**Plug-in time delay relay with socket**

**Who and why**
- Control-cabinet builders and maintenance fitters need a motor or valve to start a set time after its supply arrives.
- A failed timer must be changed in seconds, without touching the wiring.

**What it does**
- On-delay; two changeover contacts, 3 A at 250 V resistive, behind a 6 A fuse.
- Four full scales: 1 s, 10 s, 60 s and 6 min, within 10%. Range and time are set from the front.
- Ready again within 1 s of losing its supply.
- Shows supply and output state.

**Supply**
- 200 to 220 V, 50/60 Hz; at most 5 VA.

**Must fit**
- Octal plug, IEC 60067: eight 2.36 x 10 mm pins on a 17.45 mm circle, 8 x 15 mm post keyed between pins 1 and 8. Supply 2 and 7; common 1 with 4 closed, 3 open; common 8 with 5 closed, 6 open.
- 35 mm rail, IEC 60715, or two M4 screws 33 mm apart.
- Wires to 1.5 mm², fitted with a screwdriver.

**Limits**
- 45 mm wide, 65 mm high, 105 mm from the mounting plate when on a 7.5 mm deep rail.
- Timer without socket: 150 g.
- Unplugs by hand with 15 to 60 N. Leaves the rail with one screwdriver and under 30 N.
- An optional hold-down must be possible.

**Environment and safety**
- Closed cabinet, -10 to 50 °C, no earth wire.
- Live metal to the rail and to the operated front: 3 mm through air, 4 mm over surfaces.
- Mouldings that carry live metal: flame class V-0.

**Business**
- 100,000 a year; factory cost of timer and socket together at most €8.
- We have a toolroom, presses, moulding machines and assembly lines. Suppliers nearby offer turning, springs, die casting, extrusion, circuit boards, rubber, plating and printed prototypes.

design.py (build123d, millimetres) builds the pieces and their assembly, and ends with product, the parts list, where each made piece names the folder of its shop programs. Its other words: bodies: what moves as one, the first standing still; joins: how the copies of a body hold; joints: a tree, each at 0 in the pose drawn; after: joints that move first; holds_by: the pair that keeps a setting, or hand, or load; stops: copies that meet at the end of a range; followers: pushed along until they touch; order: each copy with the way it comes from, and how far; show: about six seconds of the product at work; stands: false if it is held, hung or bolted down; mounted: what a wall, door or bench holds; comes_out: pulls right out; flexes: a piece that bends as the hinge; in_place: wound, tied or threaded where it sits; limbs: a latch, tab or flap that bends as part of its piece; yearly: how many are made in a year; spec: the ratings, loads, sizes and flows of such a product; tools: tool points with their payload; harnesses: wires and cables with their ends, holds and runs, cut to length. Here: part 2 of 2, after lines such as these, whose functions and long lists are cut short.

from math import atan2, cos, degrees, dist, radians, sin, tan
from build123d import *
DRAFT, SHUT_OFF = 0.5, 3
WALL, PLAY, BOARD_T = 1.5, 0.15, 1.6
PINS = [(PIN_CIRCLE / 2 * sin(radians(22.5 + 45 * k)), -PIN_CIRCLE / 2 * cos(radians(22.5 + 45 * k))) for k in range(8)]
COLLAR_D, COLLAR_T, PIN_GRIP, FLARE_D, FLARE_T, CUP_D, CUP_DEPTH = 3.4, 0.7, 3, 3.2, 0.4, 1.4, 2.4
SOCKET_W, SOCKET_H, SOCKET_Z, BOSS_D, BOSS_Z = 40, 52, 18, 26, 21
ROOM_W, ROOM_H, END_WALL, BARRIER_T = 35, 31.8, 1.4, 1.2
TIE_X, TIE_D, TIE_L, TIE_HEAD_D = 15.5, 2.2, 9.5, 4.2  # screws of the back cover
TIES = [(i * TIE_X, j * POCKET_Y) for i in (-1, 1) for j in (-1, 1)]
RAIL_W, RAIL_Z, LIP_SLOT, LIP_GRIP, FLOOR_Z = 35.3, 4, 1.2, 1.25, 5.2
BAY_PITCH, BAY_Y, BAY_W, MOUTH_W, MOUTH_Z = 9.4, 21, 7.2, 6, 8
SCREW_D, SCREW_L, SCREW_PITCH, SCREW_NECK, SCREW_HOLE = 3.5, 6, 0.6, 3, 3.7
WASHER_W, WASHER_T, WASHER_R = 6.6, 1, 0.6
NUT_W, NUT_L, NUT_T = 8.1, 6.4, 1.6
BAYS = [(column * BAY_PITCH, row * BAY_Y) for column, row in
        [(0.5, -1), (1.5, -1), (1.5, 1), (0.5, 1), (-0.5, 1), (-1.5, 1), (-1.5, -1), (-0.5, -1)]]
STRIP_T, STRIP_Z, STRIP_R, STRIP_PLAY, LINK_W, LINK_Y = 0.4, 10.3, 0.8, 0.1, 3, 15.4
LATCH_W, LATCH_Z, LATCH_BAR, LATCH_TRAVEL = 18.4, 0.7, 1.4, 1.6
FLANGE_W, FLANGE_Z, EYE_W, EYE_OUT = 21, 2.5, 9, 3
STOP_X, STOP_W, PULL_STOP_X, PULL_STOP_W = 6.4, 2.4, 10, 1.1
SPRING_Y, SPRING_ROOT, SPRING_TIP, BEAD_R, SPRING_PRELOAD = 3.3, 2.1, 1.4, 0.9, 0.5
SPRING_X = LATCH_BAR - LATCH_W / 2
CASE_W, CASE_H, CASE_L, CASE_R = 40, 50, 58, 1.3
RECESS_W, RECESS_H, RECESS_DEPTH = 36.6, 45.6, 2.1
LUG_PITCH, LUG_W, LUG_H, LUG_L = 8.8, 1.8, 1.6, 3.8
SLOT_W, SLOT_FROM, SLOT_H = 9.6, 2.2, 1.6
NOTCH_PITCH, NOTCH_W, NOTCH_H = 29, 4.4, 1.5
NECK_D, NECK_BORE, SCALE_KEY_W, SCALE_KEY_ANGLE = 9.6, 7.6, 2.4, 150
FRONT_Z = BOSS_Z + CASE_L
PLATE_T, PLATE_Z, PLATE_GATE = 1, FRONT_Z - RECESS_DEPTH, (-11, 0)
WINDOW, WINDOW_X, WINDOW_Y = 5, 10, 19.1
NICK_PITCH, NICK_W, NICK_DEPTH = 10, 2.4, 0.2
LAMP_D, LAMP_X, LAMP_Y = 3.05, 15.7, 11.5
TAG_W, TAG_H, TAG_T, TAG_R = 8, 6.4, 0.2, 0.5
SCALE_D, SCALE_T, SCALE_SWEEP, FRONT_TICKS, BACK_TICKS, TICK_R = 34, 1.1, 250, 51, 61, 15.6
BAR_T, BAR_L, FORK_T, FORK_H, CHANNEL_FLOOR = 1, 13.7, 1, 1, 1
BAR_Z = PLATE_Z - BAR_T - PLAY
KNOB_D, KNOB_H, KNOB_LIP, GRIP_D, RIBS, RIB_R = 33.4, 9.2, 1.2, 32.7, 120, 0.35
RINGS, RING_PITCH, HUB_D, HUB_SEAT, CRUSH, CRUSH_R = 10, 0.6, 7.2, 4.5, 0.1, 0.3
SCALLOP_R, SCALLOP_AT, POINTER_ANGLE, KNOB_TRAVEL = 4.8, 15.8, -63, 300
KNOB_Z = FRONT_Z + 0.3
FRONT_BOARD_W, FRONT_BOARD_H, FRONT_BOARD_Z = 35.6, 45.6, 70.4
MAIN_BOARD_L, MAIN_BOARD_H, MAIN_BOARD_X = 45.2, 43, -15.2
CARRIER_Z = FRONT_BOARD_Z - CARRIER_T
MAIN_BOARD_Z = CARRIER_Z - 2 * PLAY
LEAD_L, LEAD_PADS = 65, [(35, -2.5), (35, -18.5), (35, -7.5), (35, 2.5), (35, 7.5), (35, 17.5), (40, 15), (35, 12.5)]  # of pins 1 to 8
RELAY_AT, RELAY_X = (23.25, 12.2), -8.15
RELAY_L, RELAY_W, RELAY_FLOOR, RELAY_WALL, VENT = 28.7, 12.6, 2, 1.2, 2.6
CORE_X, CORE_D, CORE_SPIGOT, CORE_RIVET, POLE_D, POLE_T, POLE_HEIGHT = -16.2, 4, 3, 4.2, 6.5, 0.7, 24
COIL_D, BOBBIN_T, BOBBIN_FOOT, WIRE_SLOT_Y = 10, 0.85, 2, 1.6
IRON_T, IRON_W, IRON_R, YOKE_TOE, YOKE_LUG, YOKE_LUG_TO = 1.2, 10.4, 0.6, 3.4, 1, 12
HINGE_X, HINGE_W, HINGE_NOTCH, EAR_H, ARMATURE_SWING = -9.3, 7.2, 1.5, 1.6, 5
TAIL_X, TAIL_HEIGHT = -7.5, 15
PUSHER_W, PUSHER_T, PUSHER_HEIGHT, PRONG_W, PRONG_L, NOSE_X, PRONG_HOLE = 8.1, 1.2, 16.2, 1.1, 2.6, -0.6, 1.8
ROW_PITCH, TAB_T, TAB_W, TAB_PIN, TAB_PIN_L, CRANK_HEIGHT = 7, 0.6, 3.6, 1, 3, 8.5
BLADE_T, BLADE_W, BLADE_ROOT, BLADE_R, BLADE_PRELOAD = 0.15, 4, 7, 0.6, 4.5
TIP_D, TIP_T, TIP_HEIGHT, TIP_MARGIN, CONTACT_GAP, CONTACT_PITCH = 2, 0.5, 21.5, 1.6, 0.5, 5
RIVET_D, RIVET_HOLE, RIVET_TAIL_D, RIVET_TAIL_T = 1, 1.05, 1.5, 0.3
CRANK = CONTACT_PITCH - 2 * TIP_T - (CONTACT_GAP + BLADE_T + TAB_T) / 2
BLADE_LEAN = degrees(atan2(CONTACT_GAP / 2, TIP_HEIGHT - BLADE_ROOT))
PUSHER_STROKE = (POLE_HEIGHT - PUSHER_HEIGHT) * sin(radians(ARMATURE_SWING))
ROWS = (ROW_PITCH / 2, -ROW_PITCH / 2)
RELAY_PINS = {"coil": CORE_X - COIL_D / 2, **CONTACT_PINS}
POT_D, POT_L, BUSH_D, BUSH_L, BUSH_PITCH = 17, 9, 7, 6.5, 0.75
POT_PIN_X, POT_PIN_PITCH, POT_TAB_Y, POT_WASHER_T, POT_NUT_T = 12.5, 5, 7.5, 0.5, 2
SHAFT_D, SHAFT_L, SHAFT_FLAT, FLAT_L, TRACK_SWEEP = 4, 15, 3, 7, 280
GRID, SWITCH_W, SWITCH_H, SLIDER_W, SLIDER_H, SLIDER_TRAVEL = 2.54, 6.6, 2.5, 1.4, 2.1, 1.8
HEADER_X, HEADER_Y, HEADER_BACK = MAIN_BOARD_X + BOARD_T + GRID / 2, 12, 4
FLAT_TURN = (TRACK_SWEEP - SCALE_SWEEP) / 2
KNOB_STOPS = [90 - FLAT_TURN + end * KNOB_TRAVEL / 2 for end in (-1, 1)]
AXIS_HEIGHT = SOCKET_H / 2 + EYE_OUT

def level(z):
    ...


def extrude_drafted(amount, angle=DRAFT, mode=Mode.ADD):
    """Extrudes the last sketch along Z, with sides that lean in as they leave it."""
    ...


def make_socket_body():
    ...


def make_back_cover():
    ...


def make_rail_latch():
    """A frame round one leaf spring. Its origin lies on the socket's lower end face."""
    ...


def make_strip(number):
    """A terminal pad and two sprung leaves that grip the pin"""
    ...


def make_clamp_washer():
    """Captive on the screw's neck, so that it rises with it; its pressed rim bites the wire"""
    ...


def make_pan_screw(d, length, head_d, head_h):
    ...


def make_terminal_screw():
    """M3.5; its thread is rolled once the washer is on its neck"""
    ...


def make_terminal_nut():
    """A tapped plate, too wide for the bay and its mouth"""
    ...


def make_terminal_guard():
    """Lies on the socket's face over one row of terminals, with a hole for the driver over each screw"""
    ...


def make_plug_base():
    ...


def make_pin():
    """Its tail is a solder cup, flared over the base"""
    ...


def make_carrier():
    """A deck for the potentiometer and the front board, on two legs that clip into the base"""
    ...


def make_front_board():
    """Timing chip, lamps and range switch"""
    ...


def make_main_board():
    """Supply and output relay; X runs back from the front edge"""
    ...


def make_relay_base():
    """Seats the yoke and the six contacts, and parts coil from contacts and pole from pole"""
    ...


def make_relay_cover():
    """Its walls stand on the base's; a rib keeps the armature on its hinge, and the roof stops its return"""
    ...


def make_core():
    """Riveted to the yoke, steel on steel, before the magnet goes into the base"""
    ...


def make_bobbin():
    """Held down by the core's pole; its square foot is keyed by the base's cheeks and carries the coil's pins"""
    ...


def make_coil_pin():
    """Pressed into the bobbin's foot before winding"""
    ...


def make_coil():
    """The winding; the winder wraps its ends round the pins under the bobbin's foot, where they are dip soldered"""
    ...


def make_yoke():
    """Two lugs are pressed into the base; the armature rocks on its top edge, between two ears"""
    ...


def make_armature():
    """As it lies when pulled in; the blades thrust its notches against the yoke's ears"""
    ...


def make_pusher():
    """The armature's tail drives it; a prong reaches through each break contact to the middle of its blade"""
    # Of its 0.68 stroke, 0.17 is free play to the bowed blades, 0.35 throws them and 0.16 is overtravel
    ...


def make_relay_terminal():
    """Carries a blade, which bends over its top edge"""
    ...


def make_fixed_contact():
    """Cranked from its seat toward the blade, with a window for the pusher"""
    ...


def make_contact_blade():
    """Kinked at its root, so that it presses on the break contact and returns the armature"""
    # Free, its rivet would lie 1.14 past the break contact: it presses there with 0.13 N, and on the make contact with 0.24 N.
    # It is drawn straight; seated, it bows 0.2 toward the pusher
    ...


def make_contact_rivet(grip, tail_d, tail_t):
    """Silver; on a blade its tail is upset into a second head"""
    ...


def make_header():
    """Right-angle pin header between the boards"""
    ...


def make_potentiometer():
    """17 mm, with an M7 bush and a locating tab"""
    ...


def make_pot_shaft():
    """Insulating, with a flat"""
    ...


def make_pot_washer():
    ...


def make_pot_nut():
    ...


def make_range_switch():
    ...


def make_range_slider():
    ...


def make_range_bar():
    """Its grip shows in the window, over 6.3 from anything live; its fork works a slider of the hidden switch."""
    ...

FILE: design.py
def case_room():
    with BuildPart() as room:
        with BuildSketch():
            RectangleRounded(CASE_W - 2 * WALL, CASE_H - 2 * WALL, 0.7)
        extrude_drafted(CASE_L - RECESS_DEPTH - WALL)
        # Floor of the range bars' channel
        with BuildSketch(level(BAR_Z - BOSS_Z - CHANNEL_FLOOR)), Locations((SWITCH_W / 2, -CASE_H / 2)):
            Rectangle(BAR_L - 1, CASE_H / 2 - WINDOW_Y + GRID + BARRIER_T, align=Align.MIN)
        extrude(amount=WALL, mode=Mode.SUBTRACT)
    return room.part


def case_openings():
    """The snap slot and the two notches in each side."""
    with BuildPart() as openings:
        with BuildSketch(Plane.YZ):
            with Locations((0, SLOT_FROM + SLOT_H / 2)):
                Rectangle(SLOT_W, SLOT_H)
            with Locations((0, NOTCH_H / 2)), GridLocations(NOTCH_PITCH, 0, 2, 1):
                Rectangle(NOTCH_W, NOTCH_H)
        extrude(amount=CASE_W, both=True)
    return openings.part


def make_case():
    face = CASE_L - RECESS_DEPTH
    with BuildPart() as case:
        with BuildSketch(), GridLocations(LUG_PITCH, CASE_H, 2, 2):
            RectangleRounded(LUG_W, 2 * LUG_H, 0.85)
        extrude_drafted(LUG_L, SHUT_OFF)
        fillet(case.edges().group_by(Axis.Z)[-1], 0.6)
        with BuildSketch():
            RectangleRounded(CASE_W, CASE_H, CASE_R)
        extrude_drafted(CASE_L)
        fillet(case.edges().group_by(Axis.Z)[-1], 0.4)
        add(case_room(), mode=Mode.SUBTRACT)
        add(case_openings(), mode=Mode.SUBTRACT)
        # Recess of the face plate, with the neck that keys the scale
        with BuildSketch(level(face)):
            Rectangle(RECESS_W, RECESS_H)
        extrude(amount=RECESS_DEPTH, mode=Mode.SUBTRACT)
        with BuildSketch(level(face)):
            Circle(NECK_D / 2)
            with PolarLocations(NECK_D / 2, 1, SCALE_KEY_ANGLE):
                Rectangle(4, SCALE_KEY_W + 0.2, mode=Mode.SUBTRACT)
        extrude(amount=PLATE_T + SCALE_T)
        # Openings for hub, lamps and sliders, channel of the range bars, seats for the tag and the face plate's gate
        with BuildSketch(level(face - WALL)):
            Circle(NECK_BORE / 2)
            with Locations((LAMP_X, LAMP_Y), (LAMP_X, -LAMP_Y)):
                Circle(1.75)
            with Locations((0, -WINDOW_Y)):
                Rectangle(SWITCH_W, 2 * GRID + 0.2)
        extrude(amount=WALL + RECESS_DEPTH, mode=Mode.SUBTRACT)
        with BuildSketch(level(face)), Locations((0, -WINDOW_Y)):
            Rectangle(BAR_L + SLIDER_TRAVEL / 2 + 0.4, 2 * GRID + 0.2, align=(Align.MIN, Align.CENTER))
        extrude(amount=BAR_Z - PLATE_Z, mode=Mode.SUBTRACT)
        with BuildSketch(level(face)), Locations((WINDOW_X, WINDOW_Y)):
            Rectangle(TAG_W + 0.4, TAG_H + 0.4)
        extrude(amount=-2 * TAG_T, mode=Mode.SUBTRACT)
        with BuildSketch(level(face)), Locations(PLATE_GATE):
            Circle(1.5)
        extrude(amount=-0.5, mode=Mode.SUBTRACT)
    return case.part


def make_face_plate():
    # Moulded, as its webs are too narrow for a steel-rule die
    with BuildPart() as plate:
        with BuildSketch():
            RectangleRounded(RECESS_W - 2 * PLAY, RECESS_H - 2 * PLAY, 1.5)
            Circle(NECK_D / 2 + 0.2, mode=Mode.SUBTRACT)
            with Locations((WINDOW_X, WINDOW_Y), (WINDOW_X, -WINDOW_Y)):
                Rectangle(WINDOW, WINDOW, mode=Mode.SUBTRACT)
            with GridLocations(NICK_PITCH, RECESS_H, 2, 2):
                Rectangle(NICK_W, 2 * (PLAY + NICK_DEPTH), mode=Mode.SUBTRACT)
        extrude(amount=PLATE_T)
        with BuildSketch(), Locations((LAMP_X, LAMP_Y), (LAMP_X, -LAMP_Y)):
            Circle(LAMP_D / 2)
        extrude_drafted(PLATE_T, 15, mode=Mode.SUBTRACT)
    return plate.part


def make_voltage_tag():
    with BuildPart() as tag:
        with BuildSketch():
            RectangleRounded(TAG_W, TAG_H, TAG_R)
        extrude(amount=TAG_T)
    return tag.part


def make_scale_disc():
    """0 to 10 on its front; turned over about its key, 0 to 6 for the 60 s and 6 min ranges."""
    with BuildPart() as disc:
        with BuildSketch():
            Circle(SCALE_D / 2)
            Circle(NECK_D / 2 + 0.1, mode=Mode.SUBTRACT)
            with PolarLocations(NECK_D / 2, 1, SCALE_KEY_ANGLE):
                Rectangle(1.8, SCALE_KEY_W)
        extrude(amount=SCALE_T)
        back = 0, BACK_TICKS, 2 * SCALE_KEY_ANGLE - 90
        for z, ticks, middle in (SCALE_T, FRONT_TICKS, 90), back:
            with BuildSketch(level(z)):
                for every, length, width in (1, 2.6, 0.25), (5, 3, 0.4), (10, 3.9, 0.55):
                    with PolarLocations(TICK_R - length / 2, (ticks - 1) // every + 1, middle - SCALE_SWEEP / 2, SCALE_SWEEP, endpoint=True):
                        Rectangle(length, width)
            extrude(amount=0.1, both=True, mode=Mode.SUBTRACT)
    return disc.part


def knob_room():
    """The hollow behind the knob's face."""
    with BuildPart() as room:
        with BuildSketch():
            Circle(GRIP_D / 2 - WALL)
            with Locations((SCALLOP_AT, 0)):
                Circle(SCALLOP_R + WALL, mode=Mode.SUBTRACT)
        extrude_drafted(KNOB_H - WALL, 2 * DRAFT)
    return room.part


def make_knob():
    """The pointer lies along X."""
    shaft_end = CARRIER_Z + SHAFT_L - KNOB_Z
    hub_end, seat = shaft_end - FLAT_L, level(shaft_end).rotated((0, 0, FLAT_TURN))
    with BuildPart() as knob:
        with BuildSketch(level(KNOB_LIP)):
            Circle(GRIP_D / 2)
        extrude_drafted(KNOB_H - KNOB_LIP, 2 * DRAFT)
        fillet(knob.edges().sort_by(Axis.Z)[-1], 0.3)
        with BuildSketch(level(KNOB_LIP)), PolarLocations(GRIP_D / 2 - 0.1, RIBS):
            Circle(RIB_R)
        extrude_drafted(KNOB_H - KNOB_LIP - 0.4, 2 * DRAFT)
        with BuildSketch(level(KNOB_H)), Locations((SCALLOP_AT, 0)):
            Circle(SCALLOP_R)
        extrude_drafted(-KNOB_H, 2 * DRAFT, mode=Mode.SUBTRACT)
        with BuildSketch():
            Circle(KNOB_D / 2)
        extrude(amount=KNOB_LIP)
        add(knob_room(), mode=Mode.SUBTRACT)
        # Pointer on the scallop's floor, rings on the face
        with BuildSketch(level(KNOB_LIP)), Locations((SCALLOP_AT - SCALLOP_R, 0)):
            Rectangle(SCALLOP_R + 0.7, 0.6, align=(Align.MIN, Align.CENTER))
        extrude(amount=0.3)
        with BuildSketch(Plane.XZ), Locations(*[(RING_PITCH * (k + 1), KNOB_H + 0.1) for k in range(RINGS)]):
            Circle(0.23)
        revolve(axis=Axis.Z, mode=Mode.SUBTRACT)
        # Hub; four crush ribs grip the flatted shaft
        with BuildSketch(level(KNOB_H - WALL)):
            Circle(HUB_D / 2)
        extrude_drafted(hub_end - KNOB_H + WALL, 2 * DRAFT)
        with BuildSketch(level(hub_end)):
            Circle(SHAFT_D / 2 + 0.2)
        extrude_drafted(FLAT_L - HUB_SEAT, SHUT_OFF, mode=Mode.SUBTRACT)
        with BuildSketch(seat), Locations((0.4, 0)):
            Circle(SHAFT_FLAT / 2 - 0.2)
        extrude_drafted(KNOB_H - WALL - shaft_end, 2 * DRAFT, mode=Mode.SUBTRACT)
        with BuildSketch(seat):
            Circle(SHAFT_D / 2 + 0.05)
            with Locations((-SHAFT_FLAT, 0)):
                Rectangle(SHAFT_D, SHAFT_D, mode=Mode.SUBTRACT)
            with PolarLocations(SHAFT_D / 2 + CRUSH_R - CRUSH, 2, -50, 200):
                Circle(CRUSH_R, mode=Mode.SUBTRACT)
            with Locations((SHAFT_D / 2 - SHAFT_FLAT - CRUSH_R + CRUSH, 0)), GridLocations(0, 2, 1, 2):
                Circle(CRUSH_R, mode=Mode.SUBTRACT)
        extrude(amount=-HUB_SEAT, mode=Mode.SUBTRACT)
    return knob.part


def point(z, x=0, y=0):
    """Where a point of the stack lies in the product."""
    return [x, FRONT_Z - z, AXIS_HEIGHT + y]


def place(z, x=0, y=0, turn=0):
    return Location(point(z, x, y), (90, 0, turn))


ON_MAIN_BOARD = place(MAIN_BOARD_Z, MAIN_BOARD_X) * Rot(0, 90, 0)
IN_RELAY = ON_MAIN_BOARD * Pos(*RELAY_AT, BOARD_T) * Rot(0, 0, 90)
AT_HINGE = IN_RELAY * Pos(HINGE_X, 0, POLE_HEIGHT)
AT_BLADES = [IN_RELAY * Pos(0, y, BLADE_ROOT) for y in ROWS]

if __name__ == "__main__":
    pin, screw, nut, washer, slider = make_pin(), make_terminal_screw(), make_terminal_nut(), make_clamp_washer(), make_range_slider()
    # Each strip serves a pin of the upper row and, turned round, the pin opposite
    strips = {n: [place(STRIP_Z, turn=turn) * Pos(*PINS[n - 1]) * make_strip(n) for turn in (0, 180)] for n in (3, 4, 5, 6)}
    tie, bar, coil_pin = make_pan_screw(TIE_D, TIE_L, TIE_HEAD_D, 1.8), make_range_bar(), make_coil_pin()
    parts_z = FRONT_BOARD_Z + BOARD_T
    at_sliders = [(-k * SLIDER_TRAVEL / 2, k * GRID / 2 - WINDOW_Y) for k in (1, -1)]
    terminal, fixed, blade = make_relay_terminal(), make_fixed_contact(), make_contact_blade()
    fixed_rivet = Pos(CRANK, 0, TIP_HEIGHT) * Rot(0, 90, 0) * make_contact_rivet(TAB_T, RIVET_TAIL_D, RIVET_TAIL_T)
    moving_rivet = Pos(0, 0, TIP_HEIGHT - BLADE_ROOT) * Rot(0, 90, 0) * make_contact_rivet(BLADE_T, TIP_D, TIP_T)
    released = AT_HINGE * Rot(0, ARMATURE_SWING, 0) * Pos(-HINGE_X, 0, -POLE_HEIGHT)
    on_yoke = IN_RELAY * Pos(CORE_X, 0, RELAY_FLOOR + IRON_T)
    at_fixed = [IN_RELAY * Pos(RELAY_PINS[kind], y) * Rot(0, 0, turn) for kind, turn in (("break", 0), ("make", 180)) for y in ROWS]
    assembly = Compound(children=[
        place(0) * make_socket_body(),  # Socket body-1
        place(0) * make_back_cover(),  # Back cover-1
        place(0, 0, -SOCKET_H / 2) * make_rail_latch(),  # Rail latch-1
        *[place(RAIL_Z, *at) * Rot(180, 0, 0) * tie for at in TIES],  # Cover screw
        *strips[3],  # Long right contact
        *strips[4],  # Short right contact
        *strips[5],  # Short left contact
        *strips[6],  # Long left contact
        *[place(STRIP_Z - NUT_T, *bay) * nut for bay in BAYS],  # Terminal nut
        *[place(STRIP_Z + STRIP_T, *bay) * washer for bay in BAYS],  # Clamp washer
        *[place(STRIP_Z + STRIP_T + WASHER_T, *bay) * screw for bay in BAYS],  # Terminal screw
        *[place(SOCKET_Z, turn=turn) * make_terminal_guard() for turn in (0, 180)],  # Terminal guard
        place(BOSS_Z) * make_plug_base(),  # Plug base-1
        *[place(BOSS_Z, *at) * pin for at in PINS],  # Pin
        place(CARRIER_Z) * make_carrier(),  # Carrier-1
        ON_MAIN_BOARD * make_main_board(),  # Main board-1
        IN_RELAY * make_relay_base(),  # Relay base-1
        IN_RELAY * make_yoke(),  # Yoke-1
        IN_RELAY * Pos(CORE_X, 0) * make_core(),  # Core-1
        on_yoke * make_bobbin(),  # Bobbin-1
        on_yoke * Pos(0, 0, BOBBIN_FOOT) * make_coil(),  # Coil-1
        *[IN_RELAY * Pos(RELAY_PINS["coil"], y) * coil_pin for y in ROWS],  # Coil pin
        released * make_armature(),  # Armature-1
        IN_RELAY * make_pusher(),  # Pusher-1
        *[IN_RELAY * Pos(RELAY_PINS["common"], y) * terminal for y in ROWS],  # Relay terminal
        *[at * fixed for at in at_fixed],  # Fixed contact
        *[at * fixed_rivet for at in at_fixed],  # Fixed rivet
        *[at * blade for at in AT_BLADES],  # Contact blade
        *[at * Rot(0, -BLADE_LEAN, 0) * moving_rivet for at in AT_BLADES],  # Moving rivet
        IN_RELAY * make_relay_cover(),  # Relay cover-1
        place(FRONT_BOARD_Z) * make_front_board(),  # Front board-1
        place(FRONT_BOARD_Z, HEADER_X, HEADER_Y) * make_header(),  # Header-1
        place(CARRIER_Z) * make_potentiometer(),  # Potentiometer-1
        place(CARRIER_Z, turn=POINTER_ANGLE + FLAT_TURN) * make_pot_shaft(),  # Pot shaft-1
        place(parts_z) * make_pot_washer(),  # Pot washer-1
        place(parts_z + POT_WASHER_T) * make_pot_nut(),  # Pot nut-1
        place(parts_z, 0, -WINDOW_Y) * make_range_switch(),  # Range switch-1
        *[place(parts_z + SWITCH_H - 1, *at) * slider for at in at_sliders],  # Range slider
        *[place(BAR_Z, *at) * bar for at in at_sliders],  # Range bar
        place(BOSS_Z) * make_case(),  # Case-1
        place(PLATE_Z - 2 * TAG_T, WINDOW_X, WINDOW_Y) * make_voltage_tag(),  # Voltage tag-1
        place(PLATE_Z) * make_face_plate(),  # Face plate-1
        place(PLATE_Z + PLATE_T) * make_scale_disc(),  # Scale disc-1
        place(KNOB_Z, turn=POINTER_ANGLE) * make_knob(),  # Knob-1
    ])

FRONT, BACK, UP, DOWN, LEFT, RIGHT = [0, -1, 0], [0, 1, 0], [0, 0, 1], [0, 0, -1], [-1, 0, 0], [1, 0, 0]
STRIP_NAMES = ["Long right contact", "Short right contact", "Short left contact", "Long left contact"]
CONTACTS = [f"{STRIP_NAMES[(n - 3) % 4]}-{1 if 3 <= n <= 6 else 2}" for n in range(1, 9)]  # of pins 1 to 8
POT = "potentiometer 16 mm 1M linear 0.1 W, travel 300 deg, track 280 deg, insulating 4 mm shaft"
SWITCH, SEMS = "low-profile DIP switch 2-way 24 V 25 mA", "terminal screw M3.5x6 with captive square clamp washer (SEMS)"


def made(name, material, finish, **more):
    return {name: {"folder": name.lower().replace(" ", "_"), "material": material, "finish": finish, **more}}


def thread(male, d, pitch, length):
    return [{"male": male, "d": d, "pitch": pitch, "from": [0, 0, 0], "to": [0, 0, length]}]


def copies(name, count=8):
    return [f"{name}-{n}" for n in range(1, count + 1)]


def put(names, way, travel=30):
    return {"put": names, "from": way, "travel": travel}


RELAY_LEGS = copies("Relay terminal", 2) + copies("Fixed contact", 4)
COIL_PINS = copies("Coil pin", 2)
# Net, colour and amps of the lead from the main board to each pin, and the loop in which its slack lies behind the relay
LEADS = [("COM1", "yellow", 3, [(35, 11, -3), (32, 12, -14), (30, 4, -15)]),
         ("N", "blue", 0.02, [(35, 12, -18), (31, 16, -12), (31, 15, -4)]),
         ("NO1", "red", 3, [(36, 12, -7), (35, 16, 8), (30, 10, 11)]),
         ("NC1", "white", 3, [(35, 11, 2), (33, 13, 14), (30, 5, 15)]),
         ("NC2", "grey", 3, [(35, 8, 7), (35, 9, 17), (31, -2, 16)]),
         ("NO2", "orange", 3, [(33, 10, 19), (31, 12, 9), (32, -3, 4)]),
         ("L", "brown", 0.02, [(27, 13, 16), (28, 14, 2), (30, -2, -2)]),
         ("COM2", "black", 3, [(33, 5, 12), (32, 5, -4), (33, 2, -14)])]

product = {
    "name": "Plug-in time delay relay with DIN rail socket",
    "yearly": 100000,
    "pieces": {
        **made("Socket body", "PBT-GF30 V0", "#2e2e33 plastic"),
        **made("Back cover", "PBT-GF30 V0", "#2e2e33 plastic"),
        **made("Terminal guard", "PBT-GF30 V0", "#2e2e33 plastic"),
        **made("Rail latch", "acetal (POM)", "#f5a00f plastic", flexible=True),  # only its leaf spring bends
        **made("Long right contact", "phosphor bronze", "nickel", flexible=True),
        **made("Short right contact", "phosphor bronze", "nickel", flexible=True),
        **made("Short left contact", "phosphor bronze", "nickel", flexible=True),
        **made("Long left contact", "phosphor bronze", "nickel", flexible=True),
        **made("Terminal nut", "steel DC01", "zinc steel", threads=thread(False, SCREW_D, SCREW_PITCH, NUT_T)),
        **made("Plug base", "PBT-GF30 V0", "black plastic"),
        **made("Pin", "brass C260", "nickel", set=True),
        **made("Carrier", "PBT-GF30 V0", "black plastic"),
        **made("Main board", "FR4", "green"),
        **made("Front board", "FR4", "green"),
        **made("Relay base", "PBT-GF30 V0", "black plastic"),
        **made("Relay cover", "PC V0", "clear"),
        **made("Yoke", "steel DC01", "nickel"),
        **made("Armature", "steel DC01", "nickel"),
        **made("Core", "cold-heading steel C10C", "nickel", set=True),
        **made("Bobbin", "PBT-GF30 V0", "white plastic"),
        **made("Coil", "copper winding", "copper"),
        **made("Coil pin", "brass C260", "tin"),
        **made("Pusher", "PBT-GF30 V0", "white plastic"),
        **made("Relay terminal", "brass C260", "tin"),
        **made("Fixed contact", "brass C260", "tin"),
        **made("Contact blade", "phosphor bronze", "bronze", flexible=True),
        **made("Fixed rivet", "fine silver", "silver", set=True),
        **made("Moving rivet", "fine silver", "silver", set=True),
        **made("Case", "ABS V0", "#e6dec6 plastic"),
        **made("Range bar", "PBT-GF30 V0", "#3c3c42 plastic"),
        **made("Voltage tag", "PET", "#b03a58 plastic"),
        **made("Face plate", "ABS V0", "#7f9479 plastic"),
        **made("Scale disc", "ABS", "#26262b plastic"),
        **made("Knob", "PC", "clear"),
        "Terminal screw": {"bought": SEMS, "finish": "zinc steel", "material": "steel", "grams": 0.8,
                           "threads": thread(True, SCREW_D, SCREW_PITCH, -SCREW_L)},
        "Clamp washer": {"bought": SEMS, "finish": "zinc steel", "material": "steel", "grams": 0.25},
        "Cover screw": {"bought": "TAPPING 2.2x9.5"},
        "Header": {"bought": "right-angle board-to-board header 1x3, 2.54 mm, short 3 mm posts", "finish": "black plastic", "grams": 0.2},
        "Potentiometer": {"bought": POT, "finish": "zinc steel", "grams": 6, "threads": thread(True, BUSH_D, BUSH_PITCH, BUSH_L)},
        "Pot shaft": {"bought": POT, "finish": "light grey plastic", "material": "PA6", "grams": 0.2},
        "Pot washer": {"bought": "washer 7.2 x 12 x 0.5", "finish": "zinc steel", "material": "steel", "grams": 0.3},
        "Pot nut": {"bought": "panel nut M7x0.75", "finish": "zinc steel", "material": "steel", "grams": 0.8,
                    "threads": thread(False, BUSH_D, BUSH_PITCH, POT_NUT_T)},
        "Range switch": {"bought": SWITCH, "finish": "black plastic", "grams": 0.4},
        "Range slider": {"bought": SWITCH, "finish": "dark grey plastic", "grams": 0.01},
    },
    "bodies": {
        "socket": ["Socket body-1", *copies("Terminal guard", 2)],
        "latch": ["Rail latch-1"],
        "timer": ["Plug base-1", *copies("Pin"), "Carrier-1", "Main board-1", "Front board-1", "Header-1", "Potentiometer-1",
                  "Pot washer-1", "Pot nut-1", "Range switch-1", "Case-1", "Voltage tag-1", "Face plate-1", "Scale disc-1",
                  "Relay base-1", "Relay cover-1", "Yoke-1", "Core-1", "Bobbin-1", "Coil-1", *COIL_PINS, *RELAY_LEGS,
                  *copies("Fixed rivet", 4)],
        "armature": ["Armature-1"],
        "pusher": ["Pusher-1"],
        **{f"blade {n}": [f"Contact blade-{n}", f"Moving rivet-{n}"] for n in (1, 2)},
        "knob": ["Pot shaft-1", "Knob-1"],
        "upper slider": ["Range slider-1", "Range bar-1"],
        "lower slider": ["Range slider-2", "Range bar-2"],
    },
    "joins": [
        *[[pin, "Plug base-1", "stake"] for pin in copies("Pin")],
        ["Carrier-1", "Plug base-1", "snap"],
        ["Case-1", "Plug base-1", "snap"],
        *[[guard, "Socket body-1", "glue"] for guard in copies("Terminal guard", 2)],
        ["Header-1", "Main board-1", "solder"],
        *[[unit, "Front board-1", "solder"] for unit in ("Header-1", "Potentiometer-1", "Range switch-1")],
        *[[piece, "Relay base-1", "press"] for piece in RELAY_LEGS + ["Yoke-1"]],
        *[[pin, "Bobbin-1", "press"] for pin in COIL_PINS],
        *[[leg, "Main board-1", "solder"] for leg in RELAY_LEGS + COIL_PINS],
        *[[f"Fixed rivet-{n}", f"Fixed contact-{n}", "stake"] for n in (1, 2, 3, 4)],
        *[[f"Moving rivet-{n}", f"Contact blade-{n}", "stake"] for n in (1, 2)],
        *[[f"Contact blade-{n}", f"Relay terminal-{n}", "weld"] for n in (1, 2)],  # two spot welds each
        *[["Coil-1", pin, "solder"] for pin in COIL_PINS],
        ["Core-1", "Yoke-1", "stake"],
        ["Relay cover-1", "Relay base-1", "glue"],
        ["Voltage tag-1", "Case-1", "glue"],
        ["Face plate-1", "Case-1", "glue"],  # all round the channel of the range bars
        ["Knob-1", "Pot shaft-1", "press"],
    ],
    "joints": [
        {"name": "unplug", "type": "slide", "on": "socket", "moves": "timer", "at": point(BOSS_Z), "axis": FRONT,
         "range": [0, 25], "comes_out": True, "holds_by": [CONTACTS[0], "Pin-1"]},
        {"name": "set time", "type": "hinge", "on": "timer", "moves": "knob", "at": point(CARRIER_Z), "axis": FRONT,
         "range": [stop - POINTER_ANGLE for stop in KNOB_STOPS], "holds_by": ["Potentiometer-1", "Pot shaft-1"]},
        *[{"name": f"{body} range", "type": "slide", "on": "timer", "moves": f"{body} slider", "axis": way, "range": [0, SLIDER_TRAVEL],
           "at": point(BAR_Z, 0, -WINDOW_Y), "holds_by": ["Range switch-1", f"Range slider-{n}"]}
          for n, body, way in ((1, "upper", RIGHT), (2, "lower", LEFT))],
        {"name": "release", "type": "slide", "on": "socket", "moves": "latch", "at": point(FLANGE_Z, 0, -BAY_Y), "axis": DOWN,
         "range": [0, LATCH_TRAVEL]},
        {"name": "pull in", "type": "hinge", "on": "timer", "moves": "armature", "at": AT_HINGE.position, "axis": BACK,
         "range": [0, ARMATURE_SWING]},
        {"name": "push", "type": "slide", "on": "timer", "moves": "pusher", "at": (IN_RELAY * Pos(TAIL_X, 0, PUSHER_HEIGHT)).position,
         "axis": UP, "range": [0, PUSHER_STROKE]},
        # Each blade bows from its terminal's edge, from one fixed rivet to the other
        *[{"name": f"pole {n}", "type": "hinge", "on": "timer", "moves": f"blade {n}", "at": at.position, "axis": FRONT,
           "range": [0, 2 * BLADE_LEAN], "flexes": f"Contact blade-{n}"} for n, at in enumerate(AT_BLADES, 1)],
    ],
    "limbs": [
        {"name": "latch spring", "of": "Rail latch-1",
         "box": [[SPRING_X + 0.1, END_WALL - SPRING_PRELOAD - 0.03, 0], [STOP_X + 1, SPRING_Y + SPRING_ROOT, RAIL_Z]],
         "at": point(FLANGE_Z, SPRING_X + 0.1, SPRING_Y + (SPRING_ROOT - SOCKET_H) / 2), "axis": FRONT, "range": [0, 9]},
    ],
    "followers": [
        {"joint": "latch spring", "between": ["latch spring", "Socket body-1"], "toward": -1},
        {"joint": "push", "between": ["Pusher-1", "Armature-1"], "toward": -1},
        *[{"joint": f"pole {n}", "between": [f"Contact blade-{n}", "Pusher-1"], "toward": -1} for n in (1, 2)],
    ],
    "stops": [
        {"joint": "unplug", "at": 0, "between": ["Plug base-1", "Socket body-1"]},
        *[{"joint": f"pole {n}", "at": at, "between": [f"Moving rivet-{n}", f"Fixed rivet-{n + k}"]}
          for n in (1, 2) for k, at in ((0, 0), (2, 2 * BLADE_LEAN))],
        {"joint": "pull in", "at": 0, "between": ["Armature-1", "Relay cover-1"]},
        {"joint": "pull in", "at": ARMATURE_SWING, "between": ["Armature-1", "Core-1"]},
        *[{"joint": "release", "at": end, "between": ["Rail latch-1", "Socket body-1"]} for end in (0, LATCH_TRAVEL)],
    ],
    # The leads are soldered with the board's other parts, and into the pins while the plug is held 45 away
    "harnesses": [
        {"name": f"Lead {n}", "after": "@works",
         "ends": {"pad": {"board": "Main board-1", "ref": f"J{n}", "out": RIGHT},
                  "pin": {"on": f"Pin-{n}", "by": "solder", "at": point(BOSS_Z + PIN_GRIP + FLARE_T, *PINS[n - 1]), "out": FRONT}},
         "runs": [["pad", LEAD_L, *[point(*at) for at in loop], "pin"]],
         "wires": [[net, "pad.1", "pin.1", f"AWG22 {colour}", amps]]}
        for n, (net, colour, amps, loop) in enumerate(LEADS, 1)],
    "order": [
        {"put": ["Socket body-1"]},  # face down, so that pads and nuts drop into their pockets
        put(CONTACTS, BACK),
        put(copies("Terminal nut"), BACK),
        {"group": "foot", "steps": [{"put": ["Back cover-1"]}, put(["Rail latch-1"], DOWN)]},
        put(["@foot"], BACK),
        put(copies("Cover screw", 4), BACK),
        put(copies("Terminal screw") + copies("Clamp washer"), FRONT),
        put(copies("Terminal guard", 2), FRONT),
        *[{"group": f"contact {n}", "steps": [{"put": [f"Fixed contact-{n}"]}, put([f"Fixed rivet-{n}"], way)]}
          for n, way in enumerate((UP, UP, DOWN, DOWN), 1)],
        *[{"group": f"contact {n + 4}", "steps": [{"put": [f"Contact blade-{n}"]}, put([f"Moving rivet-{n}"], UP),
                                                  put([f"Relay terminal-{n}"], UP)]} for n in (1, 2)],
        {"group": "winding", "steps": [{"put": ["Bobbin-1"]}, put(COIL_PINS, LEFT), {"put": ["Coil-1"], "in_place": "wound"}]},
        {"group": "magnet", "steps": [{"put": ["Yoke-1"]}, put(["@winding"], RIGHT), put(["Core-1"], RIGHT)]},
        {"group": "relay", "steps": [
            {"put": ["Relay base-1"]},
            *[put([f"@contact {n}"], RIGHT) for n in (5, 6, 1, 2, 3, 4)],
            put(["Pusher-1"], DOWN),
            put(["@magnet"], RIGHT),
            put(["Armature-1"], RIGHT),  # free play, gap and overtravel are now gauged, and trimmed at the fixed contacts
            put(["Relay cover-1"], RIGHT)]},
        {"group": "supply", "steps": [{"put": ["Main board-1"]}, put(["Header-1"], RIGHT), put(["@relay"], RIGHT)]},
        {"group": "timing", "steps": [{"put": ["Front board-1"]}, put(["Range switch-1", "Range slider-1", "Range slider-2"], FRONT)]},
        {"group": "works", "steps": [
            {"put": ["Carrier-1"]},
            put(["Potentiometer-1", "Pot shaft-1"], BACK, 70),
            put(["@timing"], FRONT),
            put(["Pot washer-1"], FRONT),
            put(["Pot nut-1"], FRONT),
            put(["@supply"], BACK, 60)]},
        {"group": "plug", "steps": [{"put": ["Plug base-1"]}, put(copies("Pin"), BACK)]},
        {"group": "timer", "steps": [
            {"put": ["@works"]},
            put(["@plug"], BACK),  # full scale is trimmed before the case goes on
            put(["Case-1"], FRONT, 70),
            put(["Range bar-1"], FRONT),
            put(["Range bar-2", "Voltage tag-1"], FRONT),
            put(["Face plate-1"], FRONT),
            put(["Scale disc-1"], FRONT),
            put(["Knob-1"], FRONT)]},
        put(["@timer"], FRONT),
    ],
    "show": [
        {"move": {"unplug": 25}, "seconds": 0.8},
        {"move": {"release": LATCH_TRAVEL, "upper range": SLIDER_TRAVEL}, "seconds": 0.5},
        {"move": {"release": 0, "set time": 278}, "seconds": 1.2},
        {"move": {"set time": 78}, "seconds": 1},
        {"move": {"unplug": 0}, "seconds": 1},
        {"move": {"pull in": ARMATURE_SWING}, "seconds": 0.4},
        {"light": True, "seconds": 1.2},
    ],
    "stands": False,
    "mounted": ["Socket body-1", "Back cover-1"],
    "spec": {
        "volts": 220, "amps": 3, "hz": 50, "watts": 1, "watts_lost": 1, "celsius": [-10, 50],
        "ka": 1,  # only behind a 6 A fuse in the contacts' circuit
        "ip": 20,  # of the timer; the socket's wire mouths are still to be tried with the test finger
        "mates": [["Back cover-1", "DIN foot"], ["Plug base-1", "relay 8 pin"],
                  ["Socket body-1", "relay socket 8", point(BOSS_Z), FRONT], ["Socket body-1", "holes 33"]],
        "swap": {"pull": FRONT, "grip": "Case-1", "live": False, "tools": False},
    },
}
